**Rear coilover shock absorber for a passenger car**

**Who needs it and why**
- A car maker needs one sealed unit per rear wheel that carries the car and damps the wheel.
- Links guide the wheel, so the unit sees axial load only. No adjustment is wanted.

**Volume and cost**
- 200,000 a year. A mid-priced product: cost matters, but not ahead of life.

**Fits between**
- Two parallel M12 cross bolts, 530 mm apart at full droop, in brackets with 60 mm between their faces. Each bolt clamps with about 40 kN.
- Room: 125 mm diameter along the body, and 30 mm beyond each bolt's centre.

**Ride**
- Travel: at least 100 mm, with at least 45 mm left each way at the 4 kN standing load.
- Spring rate: 50 to 70 N/mm.
- Spring load at full droop: at least 1,000 N, so that nothing rattles.
- Damping at 0.3 m/s: 1,000 to 2,000 N in rebound, at most 500 N in compression.
- Mounts swing 10° each way, quietly and without play.

**Abuse**
- Takes a 12 kN blow in compression without bottoming metal to metal.
- Travel ends softly in rebound too.

**Environment**
- −30 to +80 °C, road water, salt and grit. Sliding surfaces stay covered over the whole travel.
- No maintenance.

**Mass**
- At most 6 kg.

**Design reasoning**

**What the travel and the loads ask for**

The bolts fix the length: 530 mm at droop. Everything else has to share that length with the travel. I plan 120 mm to full bump and more for a blow. The wheel stands on the unit with 4 kN, and a pothole gives 12 kN. All of it is axial, so I need no steering bearing, only mounts that swing.

A third load comes from inside. If the wheel drops away at full bump, the damper alone holds back the spring. That is about 7,650 N on the piston's ring area. With a 32 mm bore and a 14 mm rod the area is 650 mm², so the spring alone takes the oil to about 11.8 MPa.

**One tube or two**

A single-tube damper needs a gas space and a floating piston. For a 132 mm stroke the rod displaces 154 mm² × 132 mm = 20 cm³. Twice that as gas takes 24 mm of a 46 mm bore, and the floating piston about 12 mm more. A base valve with its well takes 33 mm, so length doesn't decide. Welding does: the spring seat is welded to the housing just where the piston would run, and the piston band has only 0.04 mm of play. I therefore choose two tubes. The outer one (50 mm, 2 mm wall) takes welds and stones, and the inner one (34 mm outside, 32 mm bore) stays true.

At 11.8 MPa the inner tube's wall sees its highest hoop stress from the oil at the edge of its bored upper end, where the lead-in leaves 0.625 mm: 11.8 × 16.4 / 0.625 = 310 MPa. S355 allows 13.5 MPa of oil, or 8.8 kN, but foam and gas push too. The foam's force at full bump must be worked out, and the lead-in cut shallower if the sum is over that. The space between the tubes holds about 169 cm³, half oil and half nitrogen at 0.5 MPa. That is nine times what the rod displaces in 120 mm.

**Damping with flat discs**

Piston and base valve share one layout: six round ports over a stack of spring-steel discs, and six outer slots under a springy intake ring. In rebound the piston pushes 650 mm² of oil through its stack. In compression the base valve meters only the rod's 154 mm². That difference gives the soft compression side. I estimate 1,340 N and 340 N at 0.3 m/s, still to be tested. Both bodies are sintered steel, since all their holes run axially, and the discs are stamped.

**Spring, and what ends the stroke**

The spring has 12.8 mm wire on a 94 mm mean diameter, with about 6.14 free turns. Its rate is 79,000 × 12.8⁴ / (8 × 94³ × 6.14) = 52 N/mm. Fitted 27 mm short of its free length, it pushes with 1,400 N at droop and stands at 50 mm of stroke under 4 kN. The top turn narrows to 80.8 mm outside. A straight spring would need an upper seat of about 107 mm instead of 81 mm, with 1.7 times the area.

The coils can't be the bump stop. They have 26.2 mm between turns and would close only after some 160 mm, but inside the damper the rod's end meets the base bolt after 140 mm. So I put a cellular polyurethane stop on the rod. It is 56 mm tall and gives 28 mm at full bump. The stroke adds up as 74 mm to touch, 18 mm in which the stop is pushed up the rod to its washer on the first deep stroke, and 28 mm of crush. At 132 mm the spring carries 8.3 kN and the foam 4.4 kN, so I expect a 12 kN blow to end just short of that.

In rebound, a collar in a rod groove carries a 10 mm TPU buffer against the rod guide.

**Getting the loads into the eyes**

The lower seat is one 3 mm pressing, welded to the tube because nobody needs to adjust it. With 8.3 kN spread evenly at 9 mm from its wall, the flange sees about 210 MPa. The spring's end loads it unevenly, so the peak and the weld's fatigue have yet to be worked out. The upper seat is a ribbed A380 die casting. It is clamped between a hardened washer on the rod's shoulder and a hexagonal steel stem, which screws onto the rod's M10 × 1 thread.

The foam's load enters the housing through a polypropylene cap whose foot stands on the seal washer. From there it runs through guide, inner tube and base valve to the base cap, so the rolled rim is largely spared.

For the mounts, steel ball joints would swing more freely, but they wear and knock. A rubber bush twists instead of sliding. The eyes are 48 mm and 50 mm tube with a 38 mm bore, and each bolt clamps a steel sleeve 60 mm long. The lower eye is 35 mm wide and the upper one 28 mm, which leaves the rubber short: at 4 kN it bears about 5.6 MPa below and 7.0 MPa above, which is high. A 12 kN blow trebles that, so both eyes and their rubber must be made wider before release.

**Keeping oil in and grit out**

The rod is C45, induction hardened, ground, and chromed to 14 mm. It runs in a PTFE-lined bronze bush. Oil that creeps past the bush drains through the guide into the reserve, so the seal holds gas pressure only. The guide and the seal washer sit in a bored mouth under the tube's rolled rim. A thermoplastic boot hangs on the bump stop, and its cuff slides on the lower seat's neck.

**Making 200,000 a year**

That volume pays for tools. Base cap, stem, sleeves, base bolt and seat washer are cold headed; undercuts are left to turning. Tubes and eyes are cut from stock tube and turned. Rubber is cured on its steel insert where it has one. Boot, cap and buffer are injection moulded, with even walls. I buy the lock nuts, O-ring, garter spring and guide bush.

Assembly runs from the wet end outward:
1. Weld eye, base cap, tube and lower seat; wash and paint.
2. Drop in the inner tube with its base valve.
3. Build the rod with collar, buffer, discs and piston, and fill the oil.
4. Insert rod and guide, fit the seal over a thimble, charge the nitrogen, and roll the rim.
5. Press in the lower bush; fit bumper cap, lower pad, bump stop and boot.
6. Compress the spring in a fixture, add washer, pad and seat, then screw on the stem with its eye while a spanner between the coils holds the rod's flats.

**Check against the brief**

- **Bolts and brackets:** met; 530 mm centres, 12.2 mm bores, 60 mm over the faces. The 40 kN clamp puts 203 MPa on the sleeve's 197 mm², within cold-headed 23MnB4.
- **Room:** met; about 110 mm across the lower pad's clips, and 25 mm beyond the upper bolt's centre.
- **Travel:** met; 120 mm, with (4,000 − 1,400) / 52 = 50 mm of droop and 70 mm of bump left at 4 kN.
- **Spring rate:** met at nominal size, not shown with tolerances; 52 N/mm. Wire of 12.5 mm would give 47 N/mm, 3 below the least. Taking out a third of a turn would bring that to 50, but with some 5% more shear. The 12.8 mm wire sees about 1,050 MPa in shear at full bump, under 2% more than the thinner one. The rate passes by only 4%, and a coil 1% too wide costs 3%, so the tolerances of wire and coil must be set to suit and the rate must be measured.
- **Load at droop:** met; 1,400 N.
- **Damping:** to be tested; both estimates lie inside the limits.
- **Swing:** designed for 12° each way; the rubber must first be made wider, then its life and quietness tested.
- **12 kN blow:** to be tested once the eyes and their rubber are wider. At 132 mm there are 8 mm left inside and 4.7 mm between body coils. The upper wire tip clears the next turn there by over 1 mm, because the flat end stops after 205°; another 20° would let them touch.
- **Soft rebound end:** the buffer is there; its life is to be tested.
- **Covered sliding surfaces:** met with a new boot. The rod stays inside the boot, and once the stop has moved up its 18 mm, the lower seat's neck still reaches 5.5 mm into the cuff at full droop. A neck 20 mm shorter would end 14.5 mm below the cuff and leave the boot open. The boot's lower folds clear the neck by over 1 mm all round, to pass it at full bump. A boot that has set short with age must be shown to stay on the neck, or to find it again.
- **Temperature, salt, no maintenance:** to be tested.
- **Mass:** met; 5.2 kg, about 5.4 kg with oil.
- **Volume:** the processes suit 200,000 a year. **Cost:** not costed.

Three more weak spots remain. The spring lives only if it is peened and preset, so I call for both; its fatigue life is still to be calculated and tested. The inner tube's drawn tolerance is as wide as the band's useful range of play, so the bore must be honed, or tubes and bands matched by size. The foam's load passes through the sintered base valve, which is why its feet stand on a flat ledge.

design.py (build123d, millimetres) builds the pieces and their assembly, and ends with product, the parts list, where each made piece names the folder of its shop programs. Its other words: bodies: what moves as one, the first standing still; joins: how the copies of a body hold; joints: a tree, each at 0 in the pose drawn; after: joints that move first; holds_by: the pair that keeps a setting, or hand, or load; flexible: thin and springy; stops: copies that meet at the end of a range; springs: their two ends; order: each copy with the way it comes from, and how far; show: about six seconds of the product at work; stands: false if it is held, hung or bolted down; mounted: what a wall, door or bench holds; flexes: a piece that bends as the hinge; part_of: the larger machine; carries: the load of its use; yearly: how many are made in a year; spec: the ratings, loads, sizes and flows of such a product.

FILE: design.py
"""Rear coil-over shock absorber: a gas-charged twin-tube damper with a bushed eye at each end."""
from math import cos, radians, sin, tan

from build123d import *


# Eyes and bushes
EYE_SPACING = 530
LOWER_EYE_D, LOWER_EYE_W = 48, 35
UPPER_EYE_D, UPPER_EYE_W = 50, 28
EYE_BORE, EYE_LEAD, EDGE = 38, 1.5, 0.5  # bore and lead-in
KEEP_H, KEEP_W, KEEP_RAMP = 1, 4, 2.5  # the rubber swells into this groove of the bore
LOWER_EYE_Z = LOWER_EYE_D / 2
UPPER_EYE_Z = LOWER_EYE_Z + EYE_SPACING
SLEEVE_L, SLEEVE_D, FLARE_D, FLARE_L = 60, 20, 24.5, 4.5
BELLY_L = 16  # as thick as the flares, inside the rubber
SLEEVE_BORE = 12.2  # takes an M12 cross bolt (ISO 4014)
SKIN_D, SKIN_L = 22, 46
BUSH_D = EYE_BORE + 2.5  # the eye squeezes the rubber by 16%

# Damper
TUBE_D, TUBE_Z = 50, 63
TUBE_WALL, TUBE_TOP, MOUTH_Z = 2, 315, 228  # the mouth is bored for the guide
RIM_T, RIM_BORE = 1.5, 38  # rolled rim
RIM_R = 1.5 * RIM_T
LEAD_H, LEAD_L = 0.4, 1.5  # 15 degree lead-ins for O-ring and spigots
SNAP_AT, SNAP_W, SNAP_H = 11, 4, 0.5
TUBE_BORE, MOUTH_D = TUBE_D - 2 * TUBE_WALL, TUBE_D - 2 * RIM_T
CAP_Z, CAP_FLAT, CAP_SLOPE, CAP_ROUND = LOWER_EYE_D, 20, 35, 8  # base cap
CAP_H = TUBE_Z - CAP_Z
PLUG_D, PLUG_L = TUBE_BORE - 0.3, 6  # centres the cap in the tube and backs the weld
CAP_FLOOR, CAP_LEDGE, CAP_WELL = 8, 17, 29  # the base valve stands on the flat ledge, its discs hang in the well
SHEET = 3
SEAT_Z, SEAT_D, SEAT_WALL_D = 209, 106, 76
SEAT_CONE, SEAT_H = (19, 31), 68.5  # heights of the cone's ends and of the neck, which stays in the boot's cuff at full droop
NECK_D = TUBE_D + 0.4 + 2 * SHEET  # slides over the tube before it is welded
SEAT_LINE = [(SEAT_D / 2, SHEET), (SEAT_WALL_D / 2, SHEET), (SEAT_WALL_D / 2, SEAT_CONE[0]), (NECK_D / 2, SEAT_CONE[1]), (NECK_D / 2, SEAT_H)]
SEAT_RADII = [2 * SHEET, 3.5 * SHEET, 2 * SHEET]
BUMPER_D, BUMPER_T, BUMPER_H, BUMPER_HOLE = 53.5, 2, 16, 27
BORE, INNER_D = 32, 34  # inner tube: cold-drawn cylinder tube to EN 10305-2
SOCKET_D, SOCKET_L, SOCKET_LEAD = 32.25, 8, 0.25  # its ends are bored for base valve and guide, clear of the band's track
SPIGOT_FIT, SPIGOT_SLIP = SOCKET_D + 0.06, SOCKET_D - 0.05
ROD_D = 14
GROUND_D = ROD_D - 0.05  # under 15 microns of chrome it is 14 f7, the shaft that an ISO 3547 bush takes

# Rod guide and seal
WASHER_D, WASHER_BORE, WASHER_T = MOUTH_D - 0.15, 20, 4  # the bored mouth centres washer and guide alike
WASHER_Z = TUBE_TOP - RIM_T - WASHER_T
GUIDE_H, GUIDE_SPIGOT, GUIDE_D = 24, 8, WASHER_D
GUIDE_Z = WASHER_Z - GUIDE_H
LINER_D, LINER_L = 16, 15  # wrapped bush to ISO 3547
LEDGE_D, LEDGE_T = 14.8, 2  # oil and buffer push the bush up against this ledge
WELL_D, DRAIN_D, DRAIN_AT, DRAIN_H = 30, 2, 18.2, 1.5
ORING_BORE, ORING_CORD, GLAND, ORING_DROP = 41.5, 3, 3.9, 1.25  # squeezed 17% between guide, washer and tube
LIP_GRIP, GARTER_R, GARTER_Z, GARTER_CORD = 0.6, 10, -3.6, 1.6

# Valves: about 1300 N in rebound and 350 N in compression at 0.3 m/s, 2500 N and 500 N at 1 m/s
POST_D, DISC_BORE, HUB_D = 8, 8.1, 12
GALLERY_R, GALLERY_H = 11, 1
PORTS, PORT_D, PORT_AT, SLOT_W, SLOT_AT, SLOT_ARC = 6, 3.5, 8.5, 1.5, 13, 42
PISTON_PRELOAD, BASE_PRELOAD = 0.05, 0.1  # the hubs lie so much below the seats
INTAKE_D, INTAKE_T, ARMS, WINDOW_W, WINDOW_ARCS = 29, 0.25, 2, 1.7, (150, 160)  # a ring on two springy arms, fully open at 0.1 bar
DISC_D, DISC_T, DISCS, BLEED_T, NOTCH_W = 24, 0.25, 7, 0.2, 1.5
SHIM_T, LIFT_SHIMS, STOP_D, STOP_T = 0.25, 3, 27, 2  # the damping discs meet their stop at 1040 MPa
UNDER = BLEED_T + DISCS * DISC_T + SHIM_T + STOP_T  # the stacks under and over each valve body
OVER = INTAKE_T + LIFT_SHIMS * SHIM_T + STOP_T
NUT_AF, NUT_H = 13, 8  # all-metal lock nuts to ISO 7042 and ISO 10513
BOLT_HEAD, BOLT_PLAIN, BOLT_L, BOLT_PITCH = 4, 16, 28, 1.25  # the plain shank centres every disc and shim
PISTON_D, PISTON_H, PISTON_STEP, STEP_H = 31, 12, 0.4, 1.5
BAND_D, BAND_LIP = BORE - 0.04, 1
BAND_H = PISTON_H - 2 * (STEP_H - BAND_LIP)
BASE_Z, BASE_H, BASE_FLANGE, FOOT_GAP, FOOT_H = CAP_Z + CAP_LEDGE, 10, 6, 7, 3
INNER_Z = BASE_Z + BASE_FLANGE
INNER_L = GUIDE_Z + GUIDE_SPIGOT - INNER_Z

# Rod ends, collar and buffer
ROD_Z, ROD_L = 258, 207  # lower shoulder, and length between the shoulders; the bump stop goes solid before the post reaches the base bolt
POST_L, POST_PLAIN, STUD_D, STUD_L, STUD_PLAIN, PITCH = 29, 18, 10, 40, 20, 1
SHOULDER_D, SHOULDER_LEAD = 13.4, 1.2
FLATS_AF, FLATS_L, FLATS_R, FLATS_AT = 12, 9, 2, 6  # for a spanner while stem and piston nut are tightened; FLATS_AT below the shoulder
BUFFER_D, BUFFER_H, COLLAR_D, COLLAR_T, GROOVE_D = 24, 10, 24, 4, 12
COLLAR_Z = GUIDE_Z - BUFFER_H - COLLAR_T
PISTON_Z = ROD_Z - OVER + PISTON_PRELOAD - PISTON_H
SHOULDER_Z = ROD_Z + ROD_L

# Upper seat and stem
TOP_Z, TOP_D, TOP_RIM = 490, 81, 10.5
SPIGOT_D, CUP_D, TOP_H = 49, 39, 27
TOP_HUB_D, TOP_WALL, TOP_RIBS, RIB_T, DRAFT = 21, 4, 8, 3.5, 3  # ribbed back
WEEP_D, WEEP_AT = 3, 14  # drains each pocket of the back
GATE_W, GATE_H = 10, 2
SEAT_WASHER_D, SEAT_WASHER_BORE, SEAT_WASHER_T = 37, 10.2, 5  # hardened; it floors the cup and bears the bump stop
SEAT_BOSS_D, SEAT_BOSS_H = 20, 6
TOP_HUB_H = TOP_Z - SHOULDER_Z - SEAT_WASHER_T - SEAT_BOSS_H
STEM_AF, STEM_HEX, STEM_H, BEAD_D, BEAD_R = 24, 35, 42, 28, 3
STEM_THREAD, STEM_DRILL = 19, 23  # M10 x 1

# Spring, drawn as fitted: 52 N/mm, 1400 N at full extension, 6200 N where the foam starts to crush and 7600 N at full bump
WIRE, COIL_R, END_R, COIL_PITCH = 12.8, 47, 34, 39
COIL_Z, COIL_START = 221, 135  # height and bearing of the wire's lower end
STEP_R = (COIL_R + END_R) / 2
COILS = [(105, COIL_R, 0), (90, COIL_R, 0), (30, COIL_R, 24), (120, COIL_R, 72), (60, COIL_R, 15), (1820, COIL_R, COIL_PITCH),  # degrees, radius, pitch
         (100, STEP_R, 63), (40, STEP_R, 33), (40, STEP_R, 12), (105, END_R, 0), (100, END_R, 0)]  # both tips stay clear of the next turn, even under a blow
COIL_RISE = sum(turn * pitch / 360 for turn, _, pitch in COILS)
FITTED_LENGTH = COIL_RISE + WIRE
FREE_LENGTH = FITTED_LENGTH + 27
PAD_D, PAD_GRIP, PAD_LIP = 105, 0.2, 4
RAMP_FROM, RAMP_ARC, END_STOP_ARC = 330, 105, 12  # a ramp carries the wire where it rises, and a block stops its end
CLIP_T, CLIP_ARC, CLIPS = 1.8, 10, range(178, 360, 84)
LIP_R, LIP_AT, LIP_Z, LIP_FROM, LIP_ARC = 4, 38.5, 6, -40, 265  # rolled lip of the upper pad

# Boot: it hangs on the bump stop; its cuff slides down to the seat's cone, where 93 mm are left at full bump and it closes to 89
BOOT_Z, BOOT_H, BOOT_WALL = 254, 182, 1
BOOT_TOP = BOOT_Z + BOOT_H
BOOT_HOLE, DISH_D, DISH_H = 32, 43, 5  # the top is sunk, to stay out of the bump load
CUFF_D, CUFF_H, DENTS, DENT_APEX, DENT_H, DENT_START = 66, 21, 3, 20, 16, 75
CUFF_PLAY = 0.5
FOLD_PITCH, FOLD_ROUND, FOLD_DEPTH, ROOT_R, ROOT_ROUND = 11, 2, 4, 28.5, 0.8  # FOLD_DEPTH: the least
LOWER_FOLD_Z, LOWER_FOLDS, LOWER_ROOT_R = 32, [36] * 5, 30  # height of the first, and radii; these roots pass the seat's neck at full bump
UPPER_FOLD_Z, UPPER_FOLDS = 101, [35, 35, 33, 32, 31.5, 31, 30]
TOP_FOLDS = [(26.5, 170.5), (31.5, 174), (26, 177), (34, BOOT_H)]  # radius, height
WAIST_Z, LUG_R, LUG_AT, LUG_ROUND, LUGS = 89, 22, 9.5, 7, (205, 25)  # plain waist with round lugs

# Bump stop
NOSE_TOP, NOSE_D, NOSE_BASE, HEAD_Z = 447, 19, 28, 437
BUMP_Z, BUMP_D, BUMP_BORE, HEAD_D, BOOT_GROOVE = 391, 44, ROD_D - 1, SEAT_WASHER_D, BOOT_WALL + 0.2  # the nose gives first, then the head bears on the seat washer

SLIP = SHOULDER_Z - NOSE_TOP
CRUSH = (NOSE_TOP - BUMP_Z) / 2  # the foam gives half its length at full bump, and up to 18 more under a blow
TWIST = 12  # degrees each way in the rubber of each bush
TOUCH = BUMP_Z - TUBE_TOP - BUMPER_T
STROKE = TOUCH + SLIP + CRUSH


def wall_section(points, radii, thickness):
    """Section of a wall of one thickness, to the left of a line with rounded corners."""
    with BuildSketch() as section:
        with BuildLine():
            FilletPolyline(*points, radius=radii)
            offset(amount=thickness, side=Side.LEFT)
        make_face()
    return section.sketch


def polar(r, bearing):
    return r * cos(radians(bearing)), r * sin(radians(bearing))


def ring(outside, bore, height):
    with BuildPart() as part:
        with BuildSketch():
            Circle(outside / 2)
            Circle(bore / 2, mode=Mode.SUBTRACT)
        extrude(amount=height)
    return part.part


def eye(outside, width):
    with BuildPart() as part:
        add(Pos(0, 0, -width / 2) * ring(outside, EYE_BORE, width))
        chamfer(part.edges().filter_by(GeomType.CIRCLE).group_by(SortBy.RADIUS)[0], EYE_LEAD)
        chamfer(part.edges().filter_by(GeomType.CIRCLE).group_by(SortBy.RADIUS)[-1], EDGE)
        with BuildSketch(Plane.XZ):
            Polygon((0, 0), (EYE_BORE / 2 + KEEP_H, 0), (EYE_BORE / 2 + KEEP_H, KEEP_W / 2), (EYE_BORE / 2, KEEP_W / 2 + KEEP_RAMP), (0, KEEP_W / 2 + KEEP_RAMP))
            mirror(about=Plane.XZ)
        revolve(axis=Axis.Z, mode=Mode.SUBTRACT)
    return part.part


def make_lower_eye():
    return eye(LOWER_EYE_D, LOWER_EYE_W)


def make_upper_eye():
    return eye(UPPER_EYE_D, UPPER_EYE_W)


def make_sleeve(bore=SLEEVE_BORE):
    end = SLEEVE_L / 2
    with BuildPart() as part:
        with BuildSketch(Plane.XZ):
            Polygon((bore / 2, 0), (FLARE_D / 2, 0), (FLARE_D / 2, BELLY_L / 2), (SLEEVE_D / 2, BELLY_L / 2 + FLARE_L - EDGE),
                    (SLEEVE_D / 2, end - FLARE_L), (FLARE_D / 2, end - EDGE), (FLARE_D / 2, end), (bore / 2, end))
            mirror(about=Plane.XZ)
        revolve(axis=Axis.Z)
    return part.part


def bush(eye_width):
    side = eye_width / 2
    with BuildPart() as part:
        with BuildSketch(Plane.XZ) as section:
            Polygon((SLEEVE_D / 2, 0), (BUSH_D / 2, 0), (BUSH_D / 2, side - 4), (BUSH_D / 2 - 2, side - 2), (SKIN_D / 2, side - 1),
                    (SKIN_D / 2, SKIN_L / 2), (SLEEVE_D / 2, SKIN_L / 2))
            fillet(section.vertices().sort_by_distance((SKIN_D / 2, side - 1))[0], 2)
            mirror(about=Plane.XZ)
        revolve(axis=Axis.Z)
        add(make_sleeve(), mode=Mode.SUBTRACT)
    return part.part


def make_lower_bush():
    return bush(LOWER_EYE_W)


def make_upper_bush():
    return bush(UPPER_EYE_W)


def make_outer_tube(straight=None):
    """With its rim rolled in, or as the straight blank of that length."""
    r, top, mouth, rim = TUBE_D / 2, TUBE_TOP - TUBE_Z, MOUTH_D / 2, RIM_BORE / 2
    with BuildPart() as part:
        with BuildSketch(Plane.XZ):
            Polygon((TUBE_BORE / 2, 0), (r, 0), (r, MOUTH_Z), (TUBE_BORE / 2, MOUTH_Z))
            if straight:
                Polygon((mouth, MOUTH_Z), (r, MOUTH_Z), (r, straight), (mouth + LEAD_H, straight), (mouth, straight - LEAD_L))
            else:
                add(wall_section([(r, MOUTH_Z), (r, top), (rim, top)], RIM_R + RIM_T, RIM_T))
                Polygon((rim, top - RIM_T), (rim + LEAD_L, top - RIM_T), (rim, top - RIM_T + LEAD_H), mode=Mode.SUBTRACT)
            with Locations((r, top - SNAP_AT)):  # groove for the bumper cap
                Rectangle(2 * SNAP_H, SNAP_W, mode=Mode.SUBTRACT)
        revolve(axis=Axis.Z)
    return part.part


def cap_section():
    r, plug, seat, well, top = TUBE_D / 2, PLUG_D / 2, INNER_D / 2 + 0.2, CAP_WELL / 2, CAP_H + PLUG_L
    corner = (r, (r - CAP_FLAT / 2) * tan(radians(CAP_SLOPE)))
    with BuildSketch() as section:
        Polygon((0, 0), (CAP_FLAT / 2, 0), corner, (r, CAP_H), (plug, CAP_H), (plug, top - LEAD_L), (plug - LEAD_H, top),
                (seat + 3, top), (seat, CAP_LEDGE + 1), (seat, CAP_LEDGE), (well, CAP_LEDGE),  # a funnel centres the base valve
                (well, CAP_FLOOR + BOLT_HEAD - EDGE), (CAP_FLAT / 2, CAP_FLOOR), (0, CAP_FLOOR))
        for place, radius in ((corner, CAP_ROUND), ((CAP_FLAT / 2, 0), 3), ((CAP_FLAT / 2, CAP_FLOOR), 3), ((well, CAP_FLOOR + BOLT_HEAD), 2)):
            fillet(section.vertices().sort_by_distance(place)[0], radius)
    return section.sketch


def make_base_cap():
    with BuildPart() as part:
        with BuildSketch(Plane.XZ):
            add(cap_section())
        revolve(axis=Axis.Z)
    return part.part


def make_lower_seat():
    with BuildPart() as part:
        with BuildSketch(Plane.XZ):
            add(wall_section(SEAT_LINE, SEAT_RADII, SHEET))
        revolve(axis=Axis.Z)
    return part.part


def make_inner_tube():
    r, bore, socket, middle = INNER_D / 2, BORE / 2, SOCKET_D / 2, INNER_L / 2
    with BuildPart() as part:
        with BuildSketch(Plane.XZ):
            Polygon((socket + SOCKET_LEAD, 0), (r, 0), (r, middle), (bore, middle), (bore, SOCKET_L + LEAD_L), (socket, SOCKET_L), (socket, LEAD_L))
        revolve(axis=Axis.Z)
        mirror(about=Plane.XY.offset(middle))
    return part.part


def valve_holes():
    """Bore, damping ports and intake slots, the same in piston and base valve."""
    with BuildSketch() as holes:
        Circle(POST_D / 2 + 0.025)
        with PolarLocations(PORT_AT, PORTS, 180 / PORTS):
            Circle(PORT_D / 2)
        with PolarLocations(0, PORTS):
            SlotArc(Edge.make_circle(SLOT_AT, start_angle=-SLOT_ARC / 2, end_angle=SLOT_ARC / 2), SLOT_W)
    return holes.sketch


def valve_passages(height, preload, stock):
    """Holes, galleries and sunk hubs. Discs shut the slots from above and the ports from below; stock is left on seats and hubs."""
    hub, lean = HUB_D / 2, GALLERY_H * tan(radians(8))
    with BuildPart() as part:
        with BuildSketch(Plane.XZ.shift_origin((0, 0, height / 2))):
            face, floor = height / 2 + stock, height / 2 - GALLERY_H
            Polygon((0, face), (0, face - preload), (hub, face - preload), (hub + lean, floor), (GALLERY_R - lean, floor), (GALLERY_R, face))
            mirror(about=Plane.XZ)
        revolve(axis=Axis.Z)
        extrude(valve_holes(), amount=2 * height, both=True)
    return part.part


def make_piston(stock=0):
    r, end = PISTON_D / 2, PISTON_D / 2 - PISTON_STEP
    with BuildPart() as part:
        with BuildSketch(Plane.XZ):
            Polygon((0, -stock), (end - 0.2, -stock), (end, STEP_H), (r, STEP_H), (r, PISTON_H - STEP_H), (end, PISTON_H - STEP_H), (end - 0.2, PISTON_H + stock), (0, PISTON_H + stock))
        revolve(axis=Axis.Z)
        add(valve_passages(PISTON_H, PISTON_PRELOAD, stock), mode=Mode.SUBTRACT)
    return part.part


def make_piston_band():
    with BuildPart() as part:  # its edges are formed round the piston's shoulders
        add(Pos(0, 0, STEP_H - BAND_LIP) * ring(BAND_D, PISTON_D - 2 * PISTON_STEP, BAND_H))
        fillet(part.edges().filter_by(GeomType.CIRCLE).group_by(SortBy.RADIUS)[-1], 0.6)
        add(Pos(0, 0, STEP_H) * ring(PISTON_D, POST_D, PISTON_H - 2 * STEP_H), mode=Mode.SUBTRACT)
    return part.part


def foot_gaps():
    """The gaps between the feet lead from the slots to the reserve."""
    with BuildSketch() as gaps, PolarLocations(SLOT_AT - 0.3, PORTS):
        Rectangle(INNER_D / 2, FOOT_GAP, align=(Align.MIN, Align.CENTER))
    return gaps.sketch


def make_base_valve(stock=0):
    r, spigot = INNER_D / 2, SPIGOT_FIT / 2 + stock
    with BuildPart() as part:
        with BuildSketch(Plane.XZ):
            Polygon((0, -stock), (r, -stock), (r, BASE_FLANGE), (spigot, BASE_FLANGE), (spigot, BASE_H - EDGE), (SOCKET_D / 2 - 0.2, BASE_H + stock), (0, BASE_H + stock))
        revolve(axis=Axis.Z)
        extrude(foot_gaps(), amount=FOOT_H, both=True, mode=Mode.SUBTRACT)
        add(valve_passages(BASE_H, BASE_PRELOAD, stock), mode=Mode.SUBTRACT)
    return part.part


def intake_windows():
    """Each window runs round the hub, steps out and runs on inside the ring; the arms are what is left between them."""
    inner, outer = (HUB_D + WINDOW_W) / 2, GALLERY_R - WINDOW_W / 2
    with BuildSketch() as window:
        SlotArc(Edge.make_circle(inner, start_angle=-WINDOW_ARCS[0], end_angle=0), WINDOW_W)
        SlotArc(Edge.make_circle(outer, start_angle=0, end_angle=WINDOW_ARCS[1]), WINDOW_W)
        SlotCenterPoint(((inner + outer) / 2, 0), (outer, 0), WINDOW_W)
    with BuildSketch() as windows, PolarLocations(0, ARMS):
        add(window.sketch)
    return windows.sketch


def make_intake_disc():
    with BuildPart() as part:
        add(ring(INTAKE_D, DISC_BORE, INTAKE_T))
        extrude(intake_windows(), amount=INTAKE_T, mode=Mode.SUBTRACT)
    return part.part


def make_valve_disc():
    return ring(DISC_D, DISC_BORE, DISC_T)


def make_bleed_disc():
    with BuildPart() as part:
        add(ring(DISC_D, DISC_BORE, BLEED_T))
        with BuildSketch(), Locations((DISC_D / 2, 0)):
            SlotCenterToCenter(DISC_D - 2 * GALLERY_R, NOTCH_W)
        extrude(amount=BLEED_T, mode=Mode.SUBTRACT)
    return part.part


def make_pivot_shim():
    return ring(HUB_D, DISC_BORE, SHIM_T)


def make_disc_stop():
    return ring(STOP_D, DISC_BORE, STOP_T)


def make_rod_guide():
    r, spigot, seat, land = GUIDE_D / 2, SPIGOT_SLIP / 2, LINER_D / 2, 0.25
    with BuildPart() as part:
        with BuildSketch(Plane.XZ):
            Polygon((seat, 0), (spigot - LEAD_H, 0), (spigot, LEAD_L), (spigot, GUIDE_SPIGOT), (r, GUIDE_SPIGOT), (r, GUIDE_H - GLAND), (r - land, GUIDE_H - GLAND),
                    (r - land - GLAND, GUIDE_H), (WELL_D / 2, GUIDE_H), (WELL_D / 2, LINER_L + LEDGE_T),
                    (LEDGE_D / 2, LINER_L + LEDGE_T), (LEDGE_D / 2, LINER_L), (seat, LINER_L))
        revolve(axis=Axis.Z)
        with Locations((DRAIN_AT, 0)):  # a groove and a hole drain the seal's well into the reserve
            Hole(DRAIN_D / 2)
        with BuildSketch(Plane.XY.offset(GUIDE_H)):
            Rectangle(r, DRAIN_D + 1, align=(Align.MIN, Align.CENTER))
        extrude(amount=-DRAIN_H, mode=Mode.SUBTRACT)
    return part.part


def make_seal_washer():
    with BuildPart() as part:
        add(ring(WASHER_D, WASHER_BORE, WASHER_T))
        fillet(part.edges().filter_by(GeomType.CIRCLE).group_by(SortBy.RADIUS)[-1].sort_by(Axis.Z)[-1], RIM_R)  # the rim is rolled over this
    return part.part


def make_rod_seal():
    lip, heel, hole, lap = ROD_D / 2 - LIP_GRIP, ROD_D / 2 + 1, WASHER_BORE / 2, WASHER_BORE / 2 + 3
    with BuildPart() as part:
        with BuildSketch(Plane.XZ):
            Polygon((lip, GARTER_Z), (lip, GARTER_Z - 0.3), (heel, -5.8), (hole, -5.8), (hole, -1.5), (lap, -1), (lap, 0), (hole, 0),  # oil lip
                    (hole, WASHER_T), (lap, WASHER_T), (lap, WASHER_T + 1), (hole - 0.5, WASHER_T + 1), (heel, WASHER_T + 3), (lip, WASHER_T + 3), (lip, WASHER_T + 2.6),  # dust lip
                    (heel, WASHER_T), (heel, 0))
            with Locations((GARTER_R, GARTER_Z)):
                Circle(GARTER_CORD / 2, mode=Mode.SUBTRACT)
        revolve(axis=Axis.Z)
    return part.part

def make_bumper_cap():
    bore, r, hole, pad = TUBE_D / 2 + 0.05, BUMPER_D / 2, BUMPER_HOLE / 2, RIM_BORE / 2 - EDGE
    bead, ledge = bore - SNAP_H, SNAP_W / 2 - SNAP_AT - 0.6
    with BuildPart() as part:
        with BuildSketch(Plane.XZ) as section:
            Polygon((hole, BUMPER_T), (hole + 0.1, -RIM_T), (pad - EDGE, -RIM_T), (pad, 0),  # this pad stands on the seal washer
                    (bore, 0), (bore + 0.15, ledge), (bead, ledge), (bead + 0.05, -SNAP_AT), (bore + 0.2, -SNAP_AT - SNAP_W / 2),  # snap bead
                    (bore + 0.25, -BUMPER_H), (r, -BUMPER_H), (r - 0.3, BUMPER_T))
            for corner, radius in (((r, BUMPER_T), RIM_R + RIM_T + 1), ((bore, 0), RIM_R + RIM_T - EDGE), ((pad, 0), 0.5)):
                fillet(section.vertices().sort_by_distance(corner)[0], radius)
        revolve(axis=Axis.Z)
    return part.part


def make_piston_rod():
    r, shoulder, post, stud, end = GROUND_D / 2, SHOULDER_D / 2, POST_D / 2, STUD_D / 2, ROD_L + STUD_L
    with BuildPart() as part:
        with BuildSketch(Plane.XZ):
            Polygon((0, -POST_L), (post - PITCH, -POST_L), (post, PITCH - POST_L), (post, 0), (shoulder, 0), (r, SHOULDER_LEAD),
                    (r, ROD_L - SHOULDER_LEAD), (shoulder, ROD_L), (stud, ROD_L), (stud, end - PITCH), (stud - PITCH, end), (0, end))
        revolve(axis=Axis.Z)
        add(Pos(0, 0, COLLAR_Z - ROD_Z) * ring(COLLAR_D, GROOVE_D, COLLAR_T), mode=Mode.SUBTRACT)
        with BuildSketch(Plane.XZ), Locations((0, ROD_L - FLATS_AT)), GridLocations(FLATS_AF + ROD_D, 0, 2, 1):
            RectangleRounded(ROD_D, FLATS_L, FLATS_R)
        extrude(amount=r, both=True, mode=Mode.SUBTRACT)
    return part.part


def make_collar():
    return ring(COLLAR_D, GROOVE_D, COLLAR_T)


def make_rebound_buffer():
    with BuildPart() as part:
        add(ring(BUFFER_D, ROD_D - 0.4, BUFFER_H))
        fillet(part.edges().filter_by(GeomType.CIRCLE).group_by(SortBy.RADIUS)[-1], 2)
    return part.part


def make_upper_seat():
    r, spigot, cup, hole = TOP_D / 2, SPIGOT_D / 2, CUP_D / 2, STUD_D / 2 + 0.25
    deep, shallow = TOP_WALL - TOP_HUB_H, TOP_WALL - TOP_RIM
    with BuildPart() as pockets:
        with BuildSketch() as plan:
            Circle(r - TOP_WALL)
            Circle(TOP_HUB_D / 2, mode=Mode.SUBTRACT)
            with PolarLocations(r / 2, TOP_RIBS):
                Rectangle(r, RIB_T, mode=Mode.SUBTRACT)
            fillet(plan.vertices(), 1.8)
        extrude(amount=deep, taper=DRAFT)
        with BuildSketch(Plane.XZ) as floor:  # it falls toward the hub
            Polygon((0, 0), (0, deep), (cup, deep), (spigot, shallow), (r, shallow), (r, 0))
            fillet([v for v in floor.vertices() if 0 < v.X < r], 3)
        revolve(axis=Axis.Z, mode=Mode.INTERSECT)
        fillet([edge for edge in pockets.edges() if edge.bounding_box().max.Z < shallow + 0.01 and edge.geom_type != GeomType.CIRCLE or abs(edge.center().Z - deep) < 0.01], 0.8)
    with BuildPart() as part:
        with BuildSketch(Plane.XZ) as section:
            Polygon((hole, 0), (hole + 0.6, -TOP_HUB_H), (cup - 0.6, -TOP_HUB_H), (cup, -TOP_H), (spigot - 0.5, -TOP_H), (spigot, -TOP_RIM), (r, -TOP_RIM), (r - 0.3, 0))
            for corner, radius in (((r, 0), 2), ((cup, -TOP_HUB_H), 3), ((spigot, -TOP_RIM), 2), ((cup, -TOP_H), 1), ((spigot, -TOP_H), 1)):
                fillet(section.vertices().sort_by_distance(corner)[0], radius)
        revolve(axis=Axis.Z)
        with Locations((r, 0, -TOP_RIM)):  # flat land for the gate
            Box(TOP_WALL, GATE_W, GATE_H, align=(Align.MAX, Align.CENTER, Align.MIN))
        add(pockets.part, mode=Mode.SUBTRACT)
        with PolarLocations(WEEP_AT, TOP_RIBS, 180 / TOP_RIBS):
            Cone(WEEP_D / 2, WEEP_D / 2 + 1, TOP_HUB_H, align=(Align.CENTER, Align.CENTER, Align.MAX), mode=Mode.SUBTRACT)
    return part.part


def make_stem():
    with BuildPart() as part:
        with BuildSketch():
            RegularPolygon(STEM_AF / 2, 6, major_radius=False)
        extrude(amount=STEM_HEX)
        with BuildSketch(Plane.XZ) as bead:
            with Locations((0, STEM_HEX)):
                Rectangle(BEAD_D / 2, STEM_H - STEM_HEX, align=Align.MIN)
            fillet(bead.vertices().group_by(Axis.X)[-1].sort_by(Axis.Y)[-1], BEAD_R)
        revolve(axis=Axis.Z)
        with Locations((0, 0, UPPER_EYE_Z - TOP_Z)):  # saddle for the eye
            Cylinder(UPPER_EYE_D / 2, 2 * BEAD_D, rotation=(90, 0, 0), mode=Mode.SUBTRACT)
        core = (STUD_D - PITCH) / 2
        with BuildSketch(Plane.XZ):
            Polygon((0, 0), (STUD_D / 2, 0), (STUD_D / 2, STEM_THREAD), (core, STEM_THREAD), (core, STEM_DRILL), (0, STEM_DRILL + core / tan(radians(59))))
        revolve(axis=Axis.Z, mode=Mode.SUBTRACT)
    return part.part


def make_spring():
    start, bearing = Vector(COIL_R, 0, 0).rotate(Axis.Z, COIL_START), COIL_START
    points = [start]
    for turn, radius, pitch in COILS:
        centre, steps = points[-1] - Vector(radius, 0, 0).rotate(Axis.Z, bearing), round(turn / 15)
        points += [centre + Vector(radius, 0, pitch * turn / 360 * k / steps).rotate(Axis.Z, bearing + turn * k / steps) for k in range(1, steps + 1)]
        bearing += turn
    with BuildPart() as part:
        with BuildLine() as path:
            Spline(*points)
        with BuildSketch(Plane(start, z_dir=path.line % 0)):
            Circle(WIRE / 2)
        sweep(is_frenet=True)
    return part.part


def coil_height(bearing):
    """Height of the wire's middle over its lower end, at a bearing of the first turn."""
    left, height = bearing - COIL_START, 0
    for turn, _, pitch in COILS:
        height += max(0, min(turn, left)) * pitch / 360
        left -= turn
    return height


def make_lower_pad():
    wall, r, floor, wire = SEAT_WALL_D / 2, PAD_D / 2, SEAT_Z + SHEET - COIL_Z, WIRE / 2 - PAD_GRIP
    with BuildPart() as part:
        with BuildSketch(Plane.XZ) as section:
            Polygon((wall, floor), (r, floor), (r, floor + 3.5), (COIL_R, floor + 3.5), (COIL_R, -0.5), (wall + 2.5, -0.5), (wall + 2, PAD_LIP), (wall, PAD_LIP))
            fillet(section.vertices().sort_by_distance((wall, floor))[0], SEAT_RADII[0])
            with Locations((COIL_R, 0)):
                Circle(wire, mode=Mode.SUBTRACT)
        revolve(axis=Axis.Z)
        for bearing in range(RAMP_FROM, RAMP_FROM + RAMP_ARC + 1, 15):
            height = coil_height(bearing) - 0.1
            with BuildSketch(Plane.XZ.rotated((0, 0, bearing))):
                Polygon((wall + 1.5, floor + 2), (r - 0.5, floor + 1), (r - 0.5, height - 4), (wall + 1.5, height - 4))
                with Locations((COIL_R, height)):
                    Circle(wire, mode=Mode.SUBTRACT)
        loft()
        with BuildSketch(Plane.XZ.rotated((0, 0, COIL_START - END_STOP_ARC - 1))):
            Polygon((wall + 1.5, floor + 2), (r - 0.5, floor + 1), (r - 1, 2), (wall + 1.5, 2))
        revolve(axis=Axis.Z, revolution_arc=END_STOP_ARC)
        for bearing in CLIPS:
            with BuildSketch(Plane.XZ.rotated((0, 0, bearing - CLIP_ARC / 2))), Locations((COIL_R, coil_height(bearing))):
                Circle(wire + CLIP_T)
                Polygon((0, 0), (1, floor + 1), (WIRE, floor + 1), (WIRE, WIRE), mode=Mode.INTERSECT)
                Circle(wire + 0.1, mode=Mode.SUBTRACT)
            revolve(axis=Axis.Z, revolution_arc=CLIP_ARC)
    return part.part


def make_upper_pad():
    spigot, top, r = SPIGOT_D / 2 - 0.6, TOP_Z - TOP_RIM - COIL_Z - COIL_RISE, TOP_D / 2 - 0.5
    with BuildPart() as part:
        with BuildSketch(Plane.XZ) as section:
            Polygon((spigot - 0.4, -3), (END_R - WIRE / 2, -3), (END_R - WIRE / 2, 0), (END_R, 4), (r, 4), (r, top), (spigot, top))
            fillet(section.vertices().sort_by_distance((spigot, top))[0], 2.5)
        revolve(axis=Axis.Z)
        with BuildSketch(Plane.XZ.rotated((0, 0, LIP_FROM))), Locations((LIP_AT, LIP_Z)):
            Circle(LIP_R)
        revolve(axis=Axis.Z, revolution_arc=LIP_ARC)
        with Locations((0, 0, LIP_Z)), PolarLocations(LIP_AT, 2, LIP_FROM, LIP_ARC, endpoint=True):
            Sphere(LIP_R - 0.1)
        Torus(END_R, WIRE / 2 - PAD_GRIP, mode=Mode.SUBTRACT)
    return part.part


def boot_body(inset, below=0):
    """All within the boot's skin, less an inset (0: its outside, the wall: its inside), with the cuff run on below."""
    line, radii = [(CUFF_D / 2, -below), (CUFF_D / 2, CUFF_H)], [3]
    for first, folds, root in ((LOWER_FOLD_Z, LOWER_FOLDS, LOWER_ROOT_R), (UPPER_FOLD_Z, UPPER_FOLDS, ROOT_R)):
        for k, r in enumerate(folds):
            z = first + k * FOLD_PITCH
            line += [(min(root, r - FOLD_DEPTH), z - FOLD_PITCH / 2), (r + FOLD_ROUND / 2, z)]
            radii += [ROOT_ROUND, FOLD_ROUND]
        if folds is LOWER_FOLDS:  # the waist starts here
            line += [(ROOT_R, z + FOLD_PITCH / 2)]
            radii += [ROOT_ROUND]
    line += [*TOP_FOLDS, (DISH_D / 2 + 3, BOOT_H), (DISH_D / 2, BOOT_H - DISH_H), (0, BOOT_H - DISH_H)]
    radii += [ROOT_ROUND, FOLD_ROUND] * 2 + [FOLD_ROUND] * 2
    with BuildPart() as lug:
        Cylinder(LUG_R - inset, 2 * (LUG_ROUND - inset) + 1)
        fillet(lug.edges().filter_by(GeomType.CIRCLE), LUG_ROUND - inset)
    with BuildPart() as dent:  # the dents centre the cuff on the seat's neck; the boot breathes between them
        with BuildSketch(Plane.XY.offset(-below)) as plan:
            Polygon((DENT_APEX, 0), (CUFF_D / 2 + 5, -CUFF_D / 2), (CUFF_D / 2 + 5, CUFF_D / 2))
            Circle(NECK_D / 2 + CUFF_PLAY + BOOT_WALL, mode=Mode.SUBTRACT)
            fillet(plan.vertices(), 3)
            if inset:
                offset(amount=inset)
        extrude(amount=below + DENT_H + inset)
        fillet(dent.faces().sort_by(Axis.Z)[-1].edges(), 2.5 + inset)
    with BuildPart() as part:
        with BuildSketch(Plane.XZ):
            with BuildLine():
                FilletPolyline(*line, radius=radii)
                Polyline(line[-1], (0, -below), line[0])
            make_face()
            if inset:
                add(wall_section(line, radii, inset), mode=Mode.SUBTRACT)
        revolve(axis=Axis.Z)
        with PolarLocations(0, DENTS, DENT_START):
            add(dent.part, mode=Mode.SUBTRACT)
        with Locations(*[(*polar(LUG_AT, bearing), WAIST_Z) for bearing in LUGS]):
            add(lug.part)
    return part.part


def make_boot():
    with BuildPart() as part:
        add(boot_body(0))
        add(boot_body(BOOT_WALL), mode=Mode.SUBTRACT)
        Hole(BOOT_HOLE / 2)
    return part.part


def make_bump_stop():
    bore, r, head, neck = BUMP_BORE / 2, BUMP_D / 2, HEAD_D / 2, BOOT_HOLE / 2
    top, face, groove = NOSE_TOP - BUMP_Z, HEAD_Z - BUMP_Z, BOOT_TOP - DISH_H - BOOT_WALL - BUMP_Z
    with BuildPart() as part:
        with BuildSketch(Plane.XZ) as section:
            Polygon((BUMPER_HOLE / 2, 0), (r - 2, 0), (r, 8), (r - 4, 13), (r, 18), (r - 4, 23), (r, 28), (head, groove - 4),
                    (head, groove), (neck, groove), (neck, groove + BOOT_GROOVE), (head, groove + BOOT_GROOVE), (head, face),
                    (NOSE_BASE / 2, face), (NOSE_D / 2 + 1.5, top - 4), (NOSE_D / 2, top - 3), (NOSE_D / 2, top), (bore, top), (bore, 16))
            fillet([v for v in section.vertices() if v.X > neck and v.Y < groove - 1], 2.5)
            fillet(section.vertices().sort_by_distance((head, face))[0], 1)
        revolve(axis=Axis.Z)
    return part.part


def make_guide_bush():
    return ring(LINER_D, ROD_D + 0.02, LINER_L)


def make_o_ring():
    return Torus((ORING_BORE + ORING_CORD) / 2, ORING_CORD / 2)


def make_garter_spring():
    return Torus(GARTER_R, GARTER_CORD / 2)


def make_seat_washer():
    with BuildPart() as part:
        add(ring(SEAT_WASHER_D, SEAT_WASHER_BORE, SEAT_WASHER_T))
        add(ring(SEAT_BOSS_D, SEAT_WASHER_BORE, SEAT_WASHER_T + SEAT_BOSS_H))
    return part.part


def make_nut():
    with BuildPart() as part:
        with BuildSketch():
            RegularPolygon(NUT_AF / 2, 6, major_radius=False)
            Circle(POST_D / 2, mode=Mode.SUBTRACT)
        extrude(amount=NUT_H)
    return part.part


def make_base_bolt():
    with BuildPart() as part:
        with BuildSketch():
            RegularPolygon(NUT_AF / 2, 6, major_radius=False)
        extrude(amount=-BOLT_HEAD)
        Cylinder(POST_D / 2, BOLT_L, align=(Align.CENTER, Align.CENTER, Align.MIN))
    return part.part


# Heights of the hubs' faces. The discs are drawn flat, and so by their preload into the seats
BASE_UNDER, BASE_OVER = BASE_Z + BASE_PRELOAD, BASE_Z + BASE_H - BASE_PRELOAD
PISTON_UNDER, PISTON_OVER = PISTON_Z + PISTON_PRELOAD, PISTON_Z + PISTON_H - PISTON_PRELOAD
UNDERS, OVERS = (BASE_UNDER, PISTON_UNDER), (BASE_OVER, PISTON_OVER)

if __name__ == "__main__":
    sleeve, intake, disc, bleed, shim, stop = make_sleeve(), make_intake_disc(), make_valve_disc(), make_bleed_disc(), make_pivot_shim(), make_disc_stop()
    lower, upper = Location((0, 0, LOWER_EYE_Z), (0, 90, 0)), Location((0, 0, UPPER_EYE_Z), (0, 90, 0))
    assembly = Compound(children=[
        Location((0, 0, TUBE_Z)) * make_outer_tube(),  # Outer tube-1
        Location((0, 0, CAP_Z)) * make_base_cap(),  # Base cap-1
        Location((0, 0, SEAT_Z)) * make_lower_seat(),  # Lower seat-1
        lower * make_lower_eye(),  # Lower eye-1
        upper * make_upper_eye(),  # Upper eye-1
        lower * make_lower_bush(),  # Lower bush-1
        upper * make_upper_bush(),  # Upper bush-1
        *[place * sleeve for place in (lower, upper)],  # Sleeve
        Location((0, 0, INNER_Z)) * make_inner_tube(),  # Inner tube-1
        Location((0, 0, BASE_Z)) * make_base_valve(),  # Base valve-1
        Location((0, 0, PISTON_Z)) * make_piston(),  # Piston-1
        Location((0, 0, PISTON_Z)) * make_piston_band(),  # Piston band-1
        *[Location((0, 0, z)) * intake for z in OVERS],  # Intake disc
        *[Location((0, 0, z - BLEED_T)) * bleed for z in UNDERS],  # Bleed disc
        *[Location((0, 0, z - BLEED_T - (k + 1) * DISC_T)) * disc for z in UNDERS for k in range(DISCS)],  # Valve disc
        *[Location((0, 0, z - UNDER + STOP_T)) * shim for z in UNDERS],  # Pivot shim
        *[Location((0, 0, z + INTAKE_T + k * SHIM_T)) * shim for z in OVERS for k in range(LIFT_SHIMS)],  # Pivot shim
        *[Location((0, 0, z - UNDER)) * stop for z in UNDERS],  # Disc stop
        *[Location((0, 0, z + OVER - STOP_T)) * stop for z in OVERS],  # Disc stop
        Location((0, 0, BASE_UNDER - UNDER)) * make_base_bolt(),  # Base bolt-1
        Location((0, 0, BASE_OVER + OVER)) * make_nut(),  # Base nut-1
        Location((0, 0, PISTON_UNDER - UNDER - NUT_H)) * make_nut(),  # Piston nut-1
        Location((0, 0, ROD_Z)) * make_piston_rod(),  # Piston rod-1
        Location((0, 0, COLLAR_Z)) * make_collar(),  # Collar-1
        Location((0, 0, COLLAR_Z + COLLAR_T)) * make_rebound_buffer(),  # Rebound buffer-1
        Location((0, 0, GUIDE_Z)) * make_rod_guide(),  # Rod guide-1
        Location((0, 0, GUIDE_Z)) * make_guide_bush(),  # Guide bush-1
        Location((0, 0, WASHER_Z - ORING_DROP)) * make_o_ring(),  # O-ring-1
        Location((0, 0, WASHER_Z)) * make_seal_washer(),  # Seal washer-1
        Location((0, 0, WASHER_Z)) * make_rod_seal(),  # Rod seal-1
        Location((0, 0, WASHER_Z + GARTER_Z)) * make_garter_spring(),  # Garter spring-1
        Location((0, 0, TUBE_TOP)) * make_bumper_cap(),  # Bumper cap-1
        Location((0, 0, BUMP_Z)) * make_bump_stop(),  # Bump stop-1
        Location((0, 0, BOOT_Z)) * make_boot(),  # Boot-1
        Location((0, 0, COIL_Z)) * make_lower_pad(),  # Lower pad-1
        Location((0, 0, COIL_Z)) * make_spring(),  # Spring-1
        Location((0, 0, COIL_Z + COIL_RISE)) * make_upper_pad(),  # Upper pad-1
        Location((0, 0, SHOULDER_Z)) * make_seat_washer(),  # Seat washer-1
        Location((0, 0, TOP_Z), (0, 0, 90)) * make_upper_seat(),  # Upper seat-1
        Location((0, 0, TOP_Z), (0, 0, 90)) * make_stem(),  # Stem-1
    ])


def made(name, material, finish, **more):
    return {name: {"folder": name.lower().replace(" ", "_"), "material": material, "finish": finish, **more}}


def copies(name, *numbers):
    return [f"{name}-{n}" for n in numbers]


def put(names, way, travel):
    """One step of assembly for each copy, all from the same side."""
    return [{"put": [name], "from": way, "travel": travel} for name in names]


def thread(male, d, low, high, pitch=PITCH):
    return {"male": male, "d": d, "pitch": pitch, "from": [0, 0, low], "to": [0, 0, high]}


def lock_nut(standard, pitch):
    return {"bought": f"all-metal lock nut {standard}", "material": "bolt steel 23MnB4", "finish": "steel", "grams": 6, "threads": [thread(False, POST_D, 0, NUT_H, pitch)]}


def under(n):
    """The stack under the base valve (1) or the piston (2), from the hub outward."""
    return [f"Bleed disc-{n}", *copies("Valve disc", *range((n - 1) * DISCS + 1, n * DISCS + 1)), f"Pivot shim-{n}", f"Disc stop-{n}"]


def over(n):
    return [f"Intake disc-{n}", *copies("Pivot shim", *range((n - 1) * LIFT_SHIMS + 3, n * LIFT_SHIMS + 3)), f"Disc stop-{n + 2}"]


UP, DOWN, SIDE = [0, 0, 1], [0, 0, -1], [1, 0, 0]
PAINT, RUBBER = "#343a3b paint", "#38352f rubber"
BASE_STACK = [*under(1)[::-1], "Base valve-1", *over(1), "Base nut-1"]
PISTON_ABOVE, PISTON_BELOW = over(2)[::-1], [*under(2), "Piston nut-1"]

product = {
    "name": "Rear coil-over shock absorber",
    "yearly": 200000,

    "pieces": {
        **made("Outer tube", "structural steel S355", PAINT, set=True),
        **made("Base cap", "cold-heading steel C10C", PAINT),
        **made("Lower seat", "structural steel S355", PAINT),
        **made("Lower eye", "structural steel S355", PAINT),
        **made("Upper eye", "structural steel S355", "#555a5a zinc"),
        **made("Stem", "cold-heading steel C10C", "#858886 zinc", threads=[thread(False, STUD_D, 0, STEM_THREAD)]),
        **made("Sleeve", "bolt steel 23MnB4", "#2f2c29 zinc"),
        **made("Lower bush", "rubber NR", RUBBER),
        **made("Upper bush", "rubber NR", RUBBER),
        **made("Inner tube", "structural steel S355", "steel"),
        **made("Base valve", "sintered steel", "steel"),
        **made("Piston", "sintered steel", "steel"),
        **made("Piston band", "PTFE", "#6b5a3a plastic", set=True),
        **made("Intake disc", "spring steel", "steel", flexible=True),  # oil lifts the intake ring 0.7 and the damping discs up to 0.16 off their seats; they stand shut
        **made("Valve disc", "spring steel", "steel", flexible=True),
        **made("Bleed disc", "spring steel", "steel", flexible=True),
        **made("Pivot shim", "spring steel", "steel"),
        **made("Disc stop", "structural steel S355", "steel"),
        **made("Piston rod", "steel C45", "chrome", threads=[thread(True, POST_D, -POST_L, -POST_PLAIN), thread(True, STUD_D, ROD_L + STUD_PLAIN, ROD_L + STUD_L)]),
        **made("Collar", "structural steel S355", "steel", set=True),
        **made("Rebound buffer", "TPU", "#d8d0b0 plastic"),
        **made("Rod guide", "sintered steel", "steel"),
        **made("Seal washer", "structural steel S355", "steel"),
        **made("Rod seal", "rubber NBR", "black rubber"),
        **made("Bumper cap", "PP", "black plastic"),
        **made("Bump stop", "foam", "#4a453d plastic"),  # cellular polyurethane
        **made("Boot", "TPE", "#38352f plastic", flexible=True),  # a PP and EPDM elastomer (TPV)
        **made("Lower pad", "rubber NR", RUBBER),
        **made("Upper pad", "rubber NR", RUBBER),
        **made("Spring", "spring steel", "#2e343a paint"),  # chrome-silicon steel 54SiCr6, hardened to 1900 MPa, shot peened and preset
        **made("Upper seat", "aluminium A380", "#6e6a62 paint"),
        **made("Base bolt", "bolt steel 23MnB4", "steel", threads=[thread(True, POST_D, BOLT_PLAIN, BOLT_L, BOLT_PITCH)]),
        **made("Seat washer", "bolt steel 23MnB4", "#2f2c29 zinc"),
        "Base nut": lock_nut("ISO 7042 M8", BOLT_PITCH),
        "Piston nut": lock_nut("ISO 10513 M8 x 1", PITCH),
        "O-ring": {"bought": f"ORING {ORING_BORE}x{ORING_CORD}", "material": "rubber NBR"},
        "Guide bush": {"bought": "PTFE-lined wrapped bronze bush ISO 3547 14 x 16 x 15", "material": "phosphor bronze", "finish": "bronze", "grams": 6},
        "Garter spring": {"bought": "garter spring 18.4 x 1.6", "material": "spring steel", "finish": "steel", "grams": 0.4, "flexible": True},
    },
    "bodies": {
        "housing": ["Outer tube-1"],
        "rod": ["Piston rod-1", "Collar-1", "Rebound buffer-1", *PISTON_ABOVE, "Piston-1", "Piston band-1", *PISTON_BELOW,
                "Seat washer-1", "Upper seat-1", "Upper pad-1", "Stem-1", "Upper eye-1", "Upper bush-1"],
        "bump": ["Bump stop-1", "Boot-1"],  # only the boot's top goes with the bump stop
        "lower sleeve": ["Sleeve-1"],
        "upper sleeve": ["Sleeve-2"],
    },
    "joins": [
        ["Base cap-1", "Outer tube-1", "weld"],  # girth weld on the plug's shoulder, gas tight
        ["Lower eye-1", "Base cap-1", "weld"],  # projection weld and two arc fillets
        ["Lower seat-1", "Outer tube-1", "weld"],  # arc fillet round the neck
        ["Upper eye-1", "Stem-1", "weld"],  # arc weld all round
        ["Lower bush-1", "Sleeve-1", "overmould"], ["Upper bush-1", "Sleeve-2", "overmould"], ["Rod seal-1", "Seal washer-1", "overmould"],
        ["Lower bush-1", "Lower eye-1", "press"], ["Upper bush-1", "Upper eye-1", "press"],
        ["Base valve-1", "Inner tube-1", "press"], ["Guide bush-1", "Rod guide-1", "press"],
        ["Outer tube-1", "Seal washer-1", "crimp"], ["Bumper cap-1", "Outer tube-1", "snap"],
        ["Collar-1", "Piston rod-1", "crimp"], ["Rebound buffer-1", "Piston rod-1", "press"],
        ["Piston band-1", "Piston-1", "crimp"],  # warm-formed round the piston's shoulders
        ["Garter spring-1", "Rod seal-1", "snap"],  # stretched into the lip's groove
        ["Boot-1", "Bump stop-1", "snap"], ["Lower pad-1", "Spring-1", "snap"],
        ["Stem-1", "Piston rod-1", "glue"],  # thread locker in the tightened thread
    ],
    "joints": [
        {"name": "stroke", "type": "slide", "on": "housing", "moves": "rod", "at": [0, 0, GUIDE_Z], "axis": DOWN, "range": [0, STROKE],
         "holds_by": "load",  # the wheel's load moves it, until spring and crushed foam bear that load
         "after": {"slip": SLIP}},  # the bumper cap itself pushes the bump stop up the rod on the first deep stroke
        {"name": "slip", "type": "slide", "on": "rod", "moves": "bump", "at": [0, 0, BOOT_TOP], "axis": UP, "range": [0, SLIP], "holds_by": ["Bump stop-1", "Piston rod-1"]},
        {"name": "lower twist", "type": "hinge", "on": "housing", "moves": "lower sleeve", "at": [0, 0, LOWER_EYE_Z], "axis": SIDE, "range": [-TWIST, TWIST], "flexes": "Lower bush-1"},
        {"name": "upper twist", "type": "hinge", "on": "rod", "moves": "upper sleeve", "at": [0, 0, UPPER_EYE_Z], "axis": SIDE, "range": [-TWIST, TWIST], "flexes": "Upper bush-1"},
    ],
    "stops": [{"joint": "stroke", "at": 0, "between": ["Rebound buffer-1", "Rod guide-1"]},
              {"joint": "slip", "at": SLIP, "between": ["Bump stop-1", "Seat washer-1"]}],
    "springs": [{"copy": "Spring-1", "from": ["housing", [0, 0, COIL_Z - WIRE / 2]], "to": ["rod", [0, 0, COIL_Z + COIL_RISE + WIRE / 2]]},
                {"copy": "Boot-1", "from": ["housing", [0, 0, BOOT_Z]], "to": ["bump", [0, 0, BOOT_TOP]]}],
    "order": [
        {"put": ["Outer tube-1"]}, *put(["Base cap-1", "Lower eye-1"], DOWN, 30), *put(["Lower seat-1"], UP, 110),
        {"group": "cylinder", "steps": [{"put": ["Base bolt-1"]}, *put([*BASE_STACK, "Inner tube-1"], UP, 30)]},
        *put(["@cylinder"], UP, 270),
        {"group": "piston", "steps": [{"put": ["Piston-1"]}, *put(["Piston band-1"], UP, 15)]},
        {"group": "rod", "steps": [{"put": ["Piston rod-1"]}, *put(["Collar-1"], DOWN, 60), *put(["Rebound buffer-1"], UP, 240),
                                   *put([*PISTON_ABOVE, "@piston", *PISTON_BELOW], DOWN, 35)]},
        *put(["@rod"], UP, 100),  # 245 ml of oil go in first, and nitrogen at 5 bar before the rim is rolled; neither is a piece
        {"group": "guide", "steps": [{"put": ["Rod guide-1"]}, *put(["Guide bush-1"], DOWN, 30), *put(["O-ring-1"], UP, 30)]},
        {"group": "seal", "steps": [{"put": ["Seal washer-1"]}, *put(["Rod seal-1"], UP, 15), *put(["Garter spring-1"], DOWN, 10)]},
        *put(["@guide", "@seal"], UP, 230),  # a thimble over thread and flats guards the lips
        {"group": "lower bush", "steps": [{"put": ["Sleeve-1"]}, *put(["Lower bush-1"], SIDE, 60)]},
        *put(["@lower bush"], SIDE, 60),
        {"group": "boot", "steps": [{"put": ["Boot-1"]}, *put(["Bump stop-1"], DOWN, 200)]},
        *put(["Bumper cap-1", "Lower pad-1", "@boot", "Spring-1"], UP, 300),  # a fixture holds the spring shorter than drawn until the head is on
        {"group": "seat", "steps": [{"put": ["Upper seat-1"]}, *put(["Upper pad-1"], DOWN, 25)]},
        {"group": "upper bush", "steps": [{"put": ["Sleeve-2"]}, *put(["Upper bush-1"], SIDE, 60)]},
        {"group": "head", "steps": [{"put": ["Stem-1"]}, *put(["Upper eye-1"], UP, 20), *put(["@upper bush"], SIDE, 60)]},
        *put(["Seat washer-1", "@seat", "@head"], UP, 50),  # a spanner between the coils holds the rod's flats while the stem is tightened
    ],
    "show": [{"move": {"stroke": TOUCH}, "seconds": 1}, {"move": {"stroke": TOUCH + SLIP, "slip": SLIP}, "seconds": 0.5}, {"move": {"stroke": STROKE}, "seconds": 0.7},
             {"move": {"stroke": 20}, "seconds": 1.6}, {"move": {"stroke": 60}, "seconds": 0.8}, {"move": {"stroke": 0}, "seconds": 1.4}],
    "stands": False,
    "mounted": ["Sleeve-1"],
    "carries": [{"on": ["Sleeve-2"], "newtons": 4000}],
    "spec": {"size": [None, None, 579], "grams": 5200,
             "loads": [{"joint": "stroke", "newtons": 12000}, {"in": "Inner tube-1", "bar": 118}, {"in": "Outer tube-1", "bar": 10}]},
    "part_of": "car rear suspension",
}
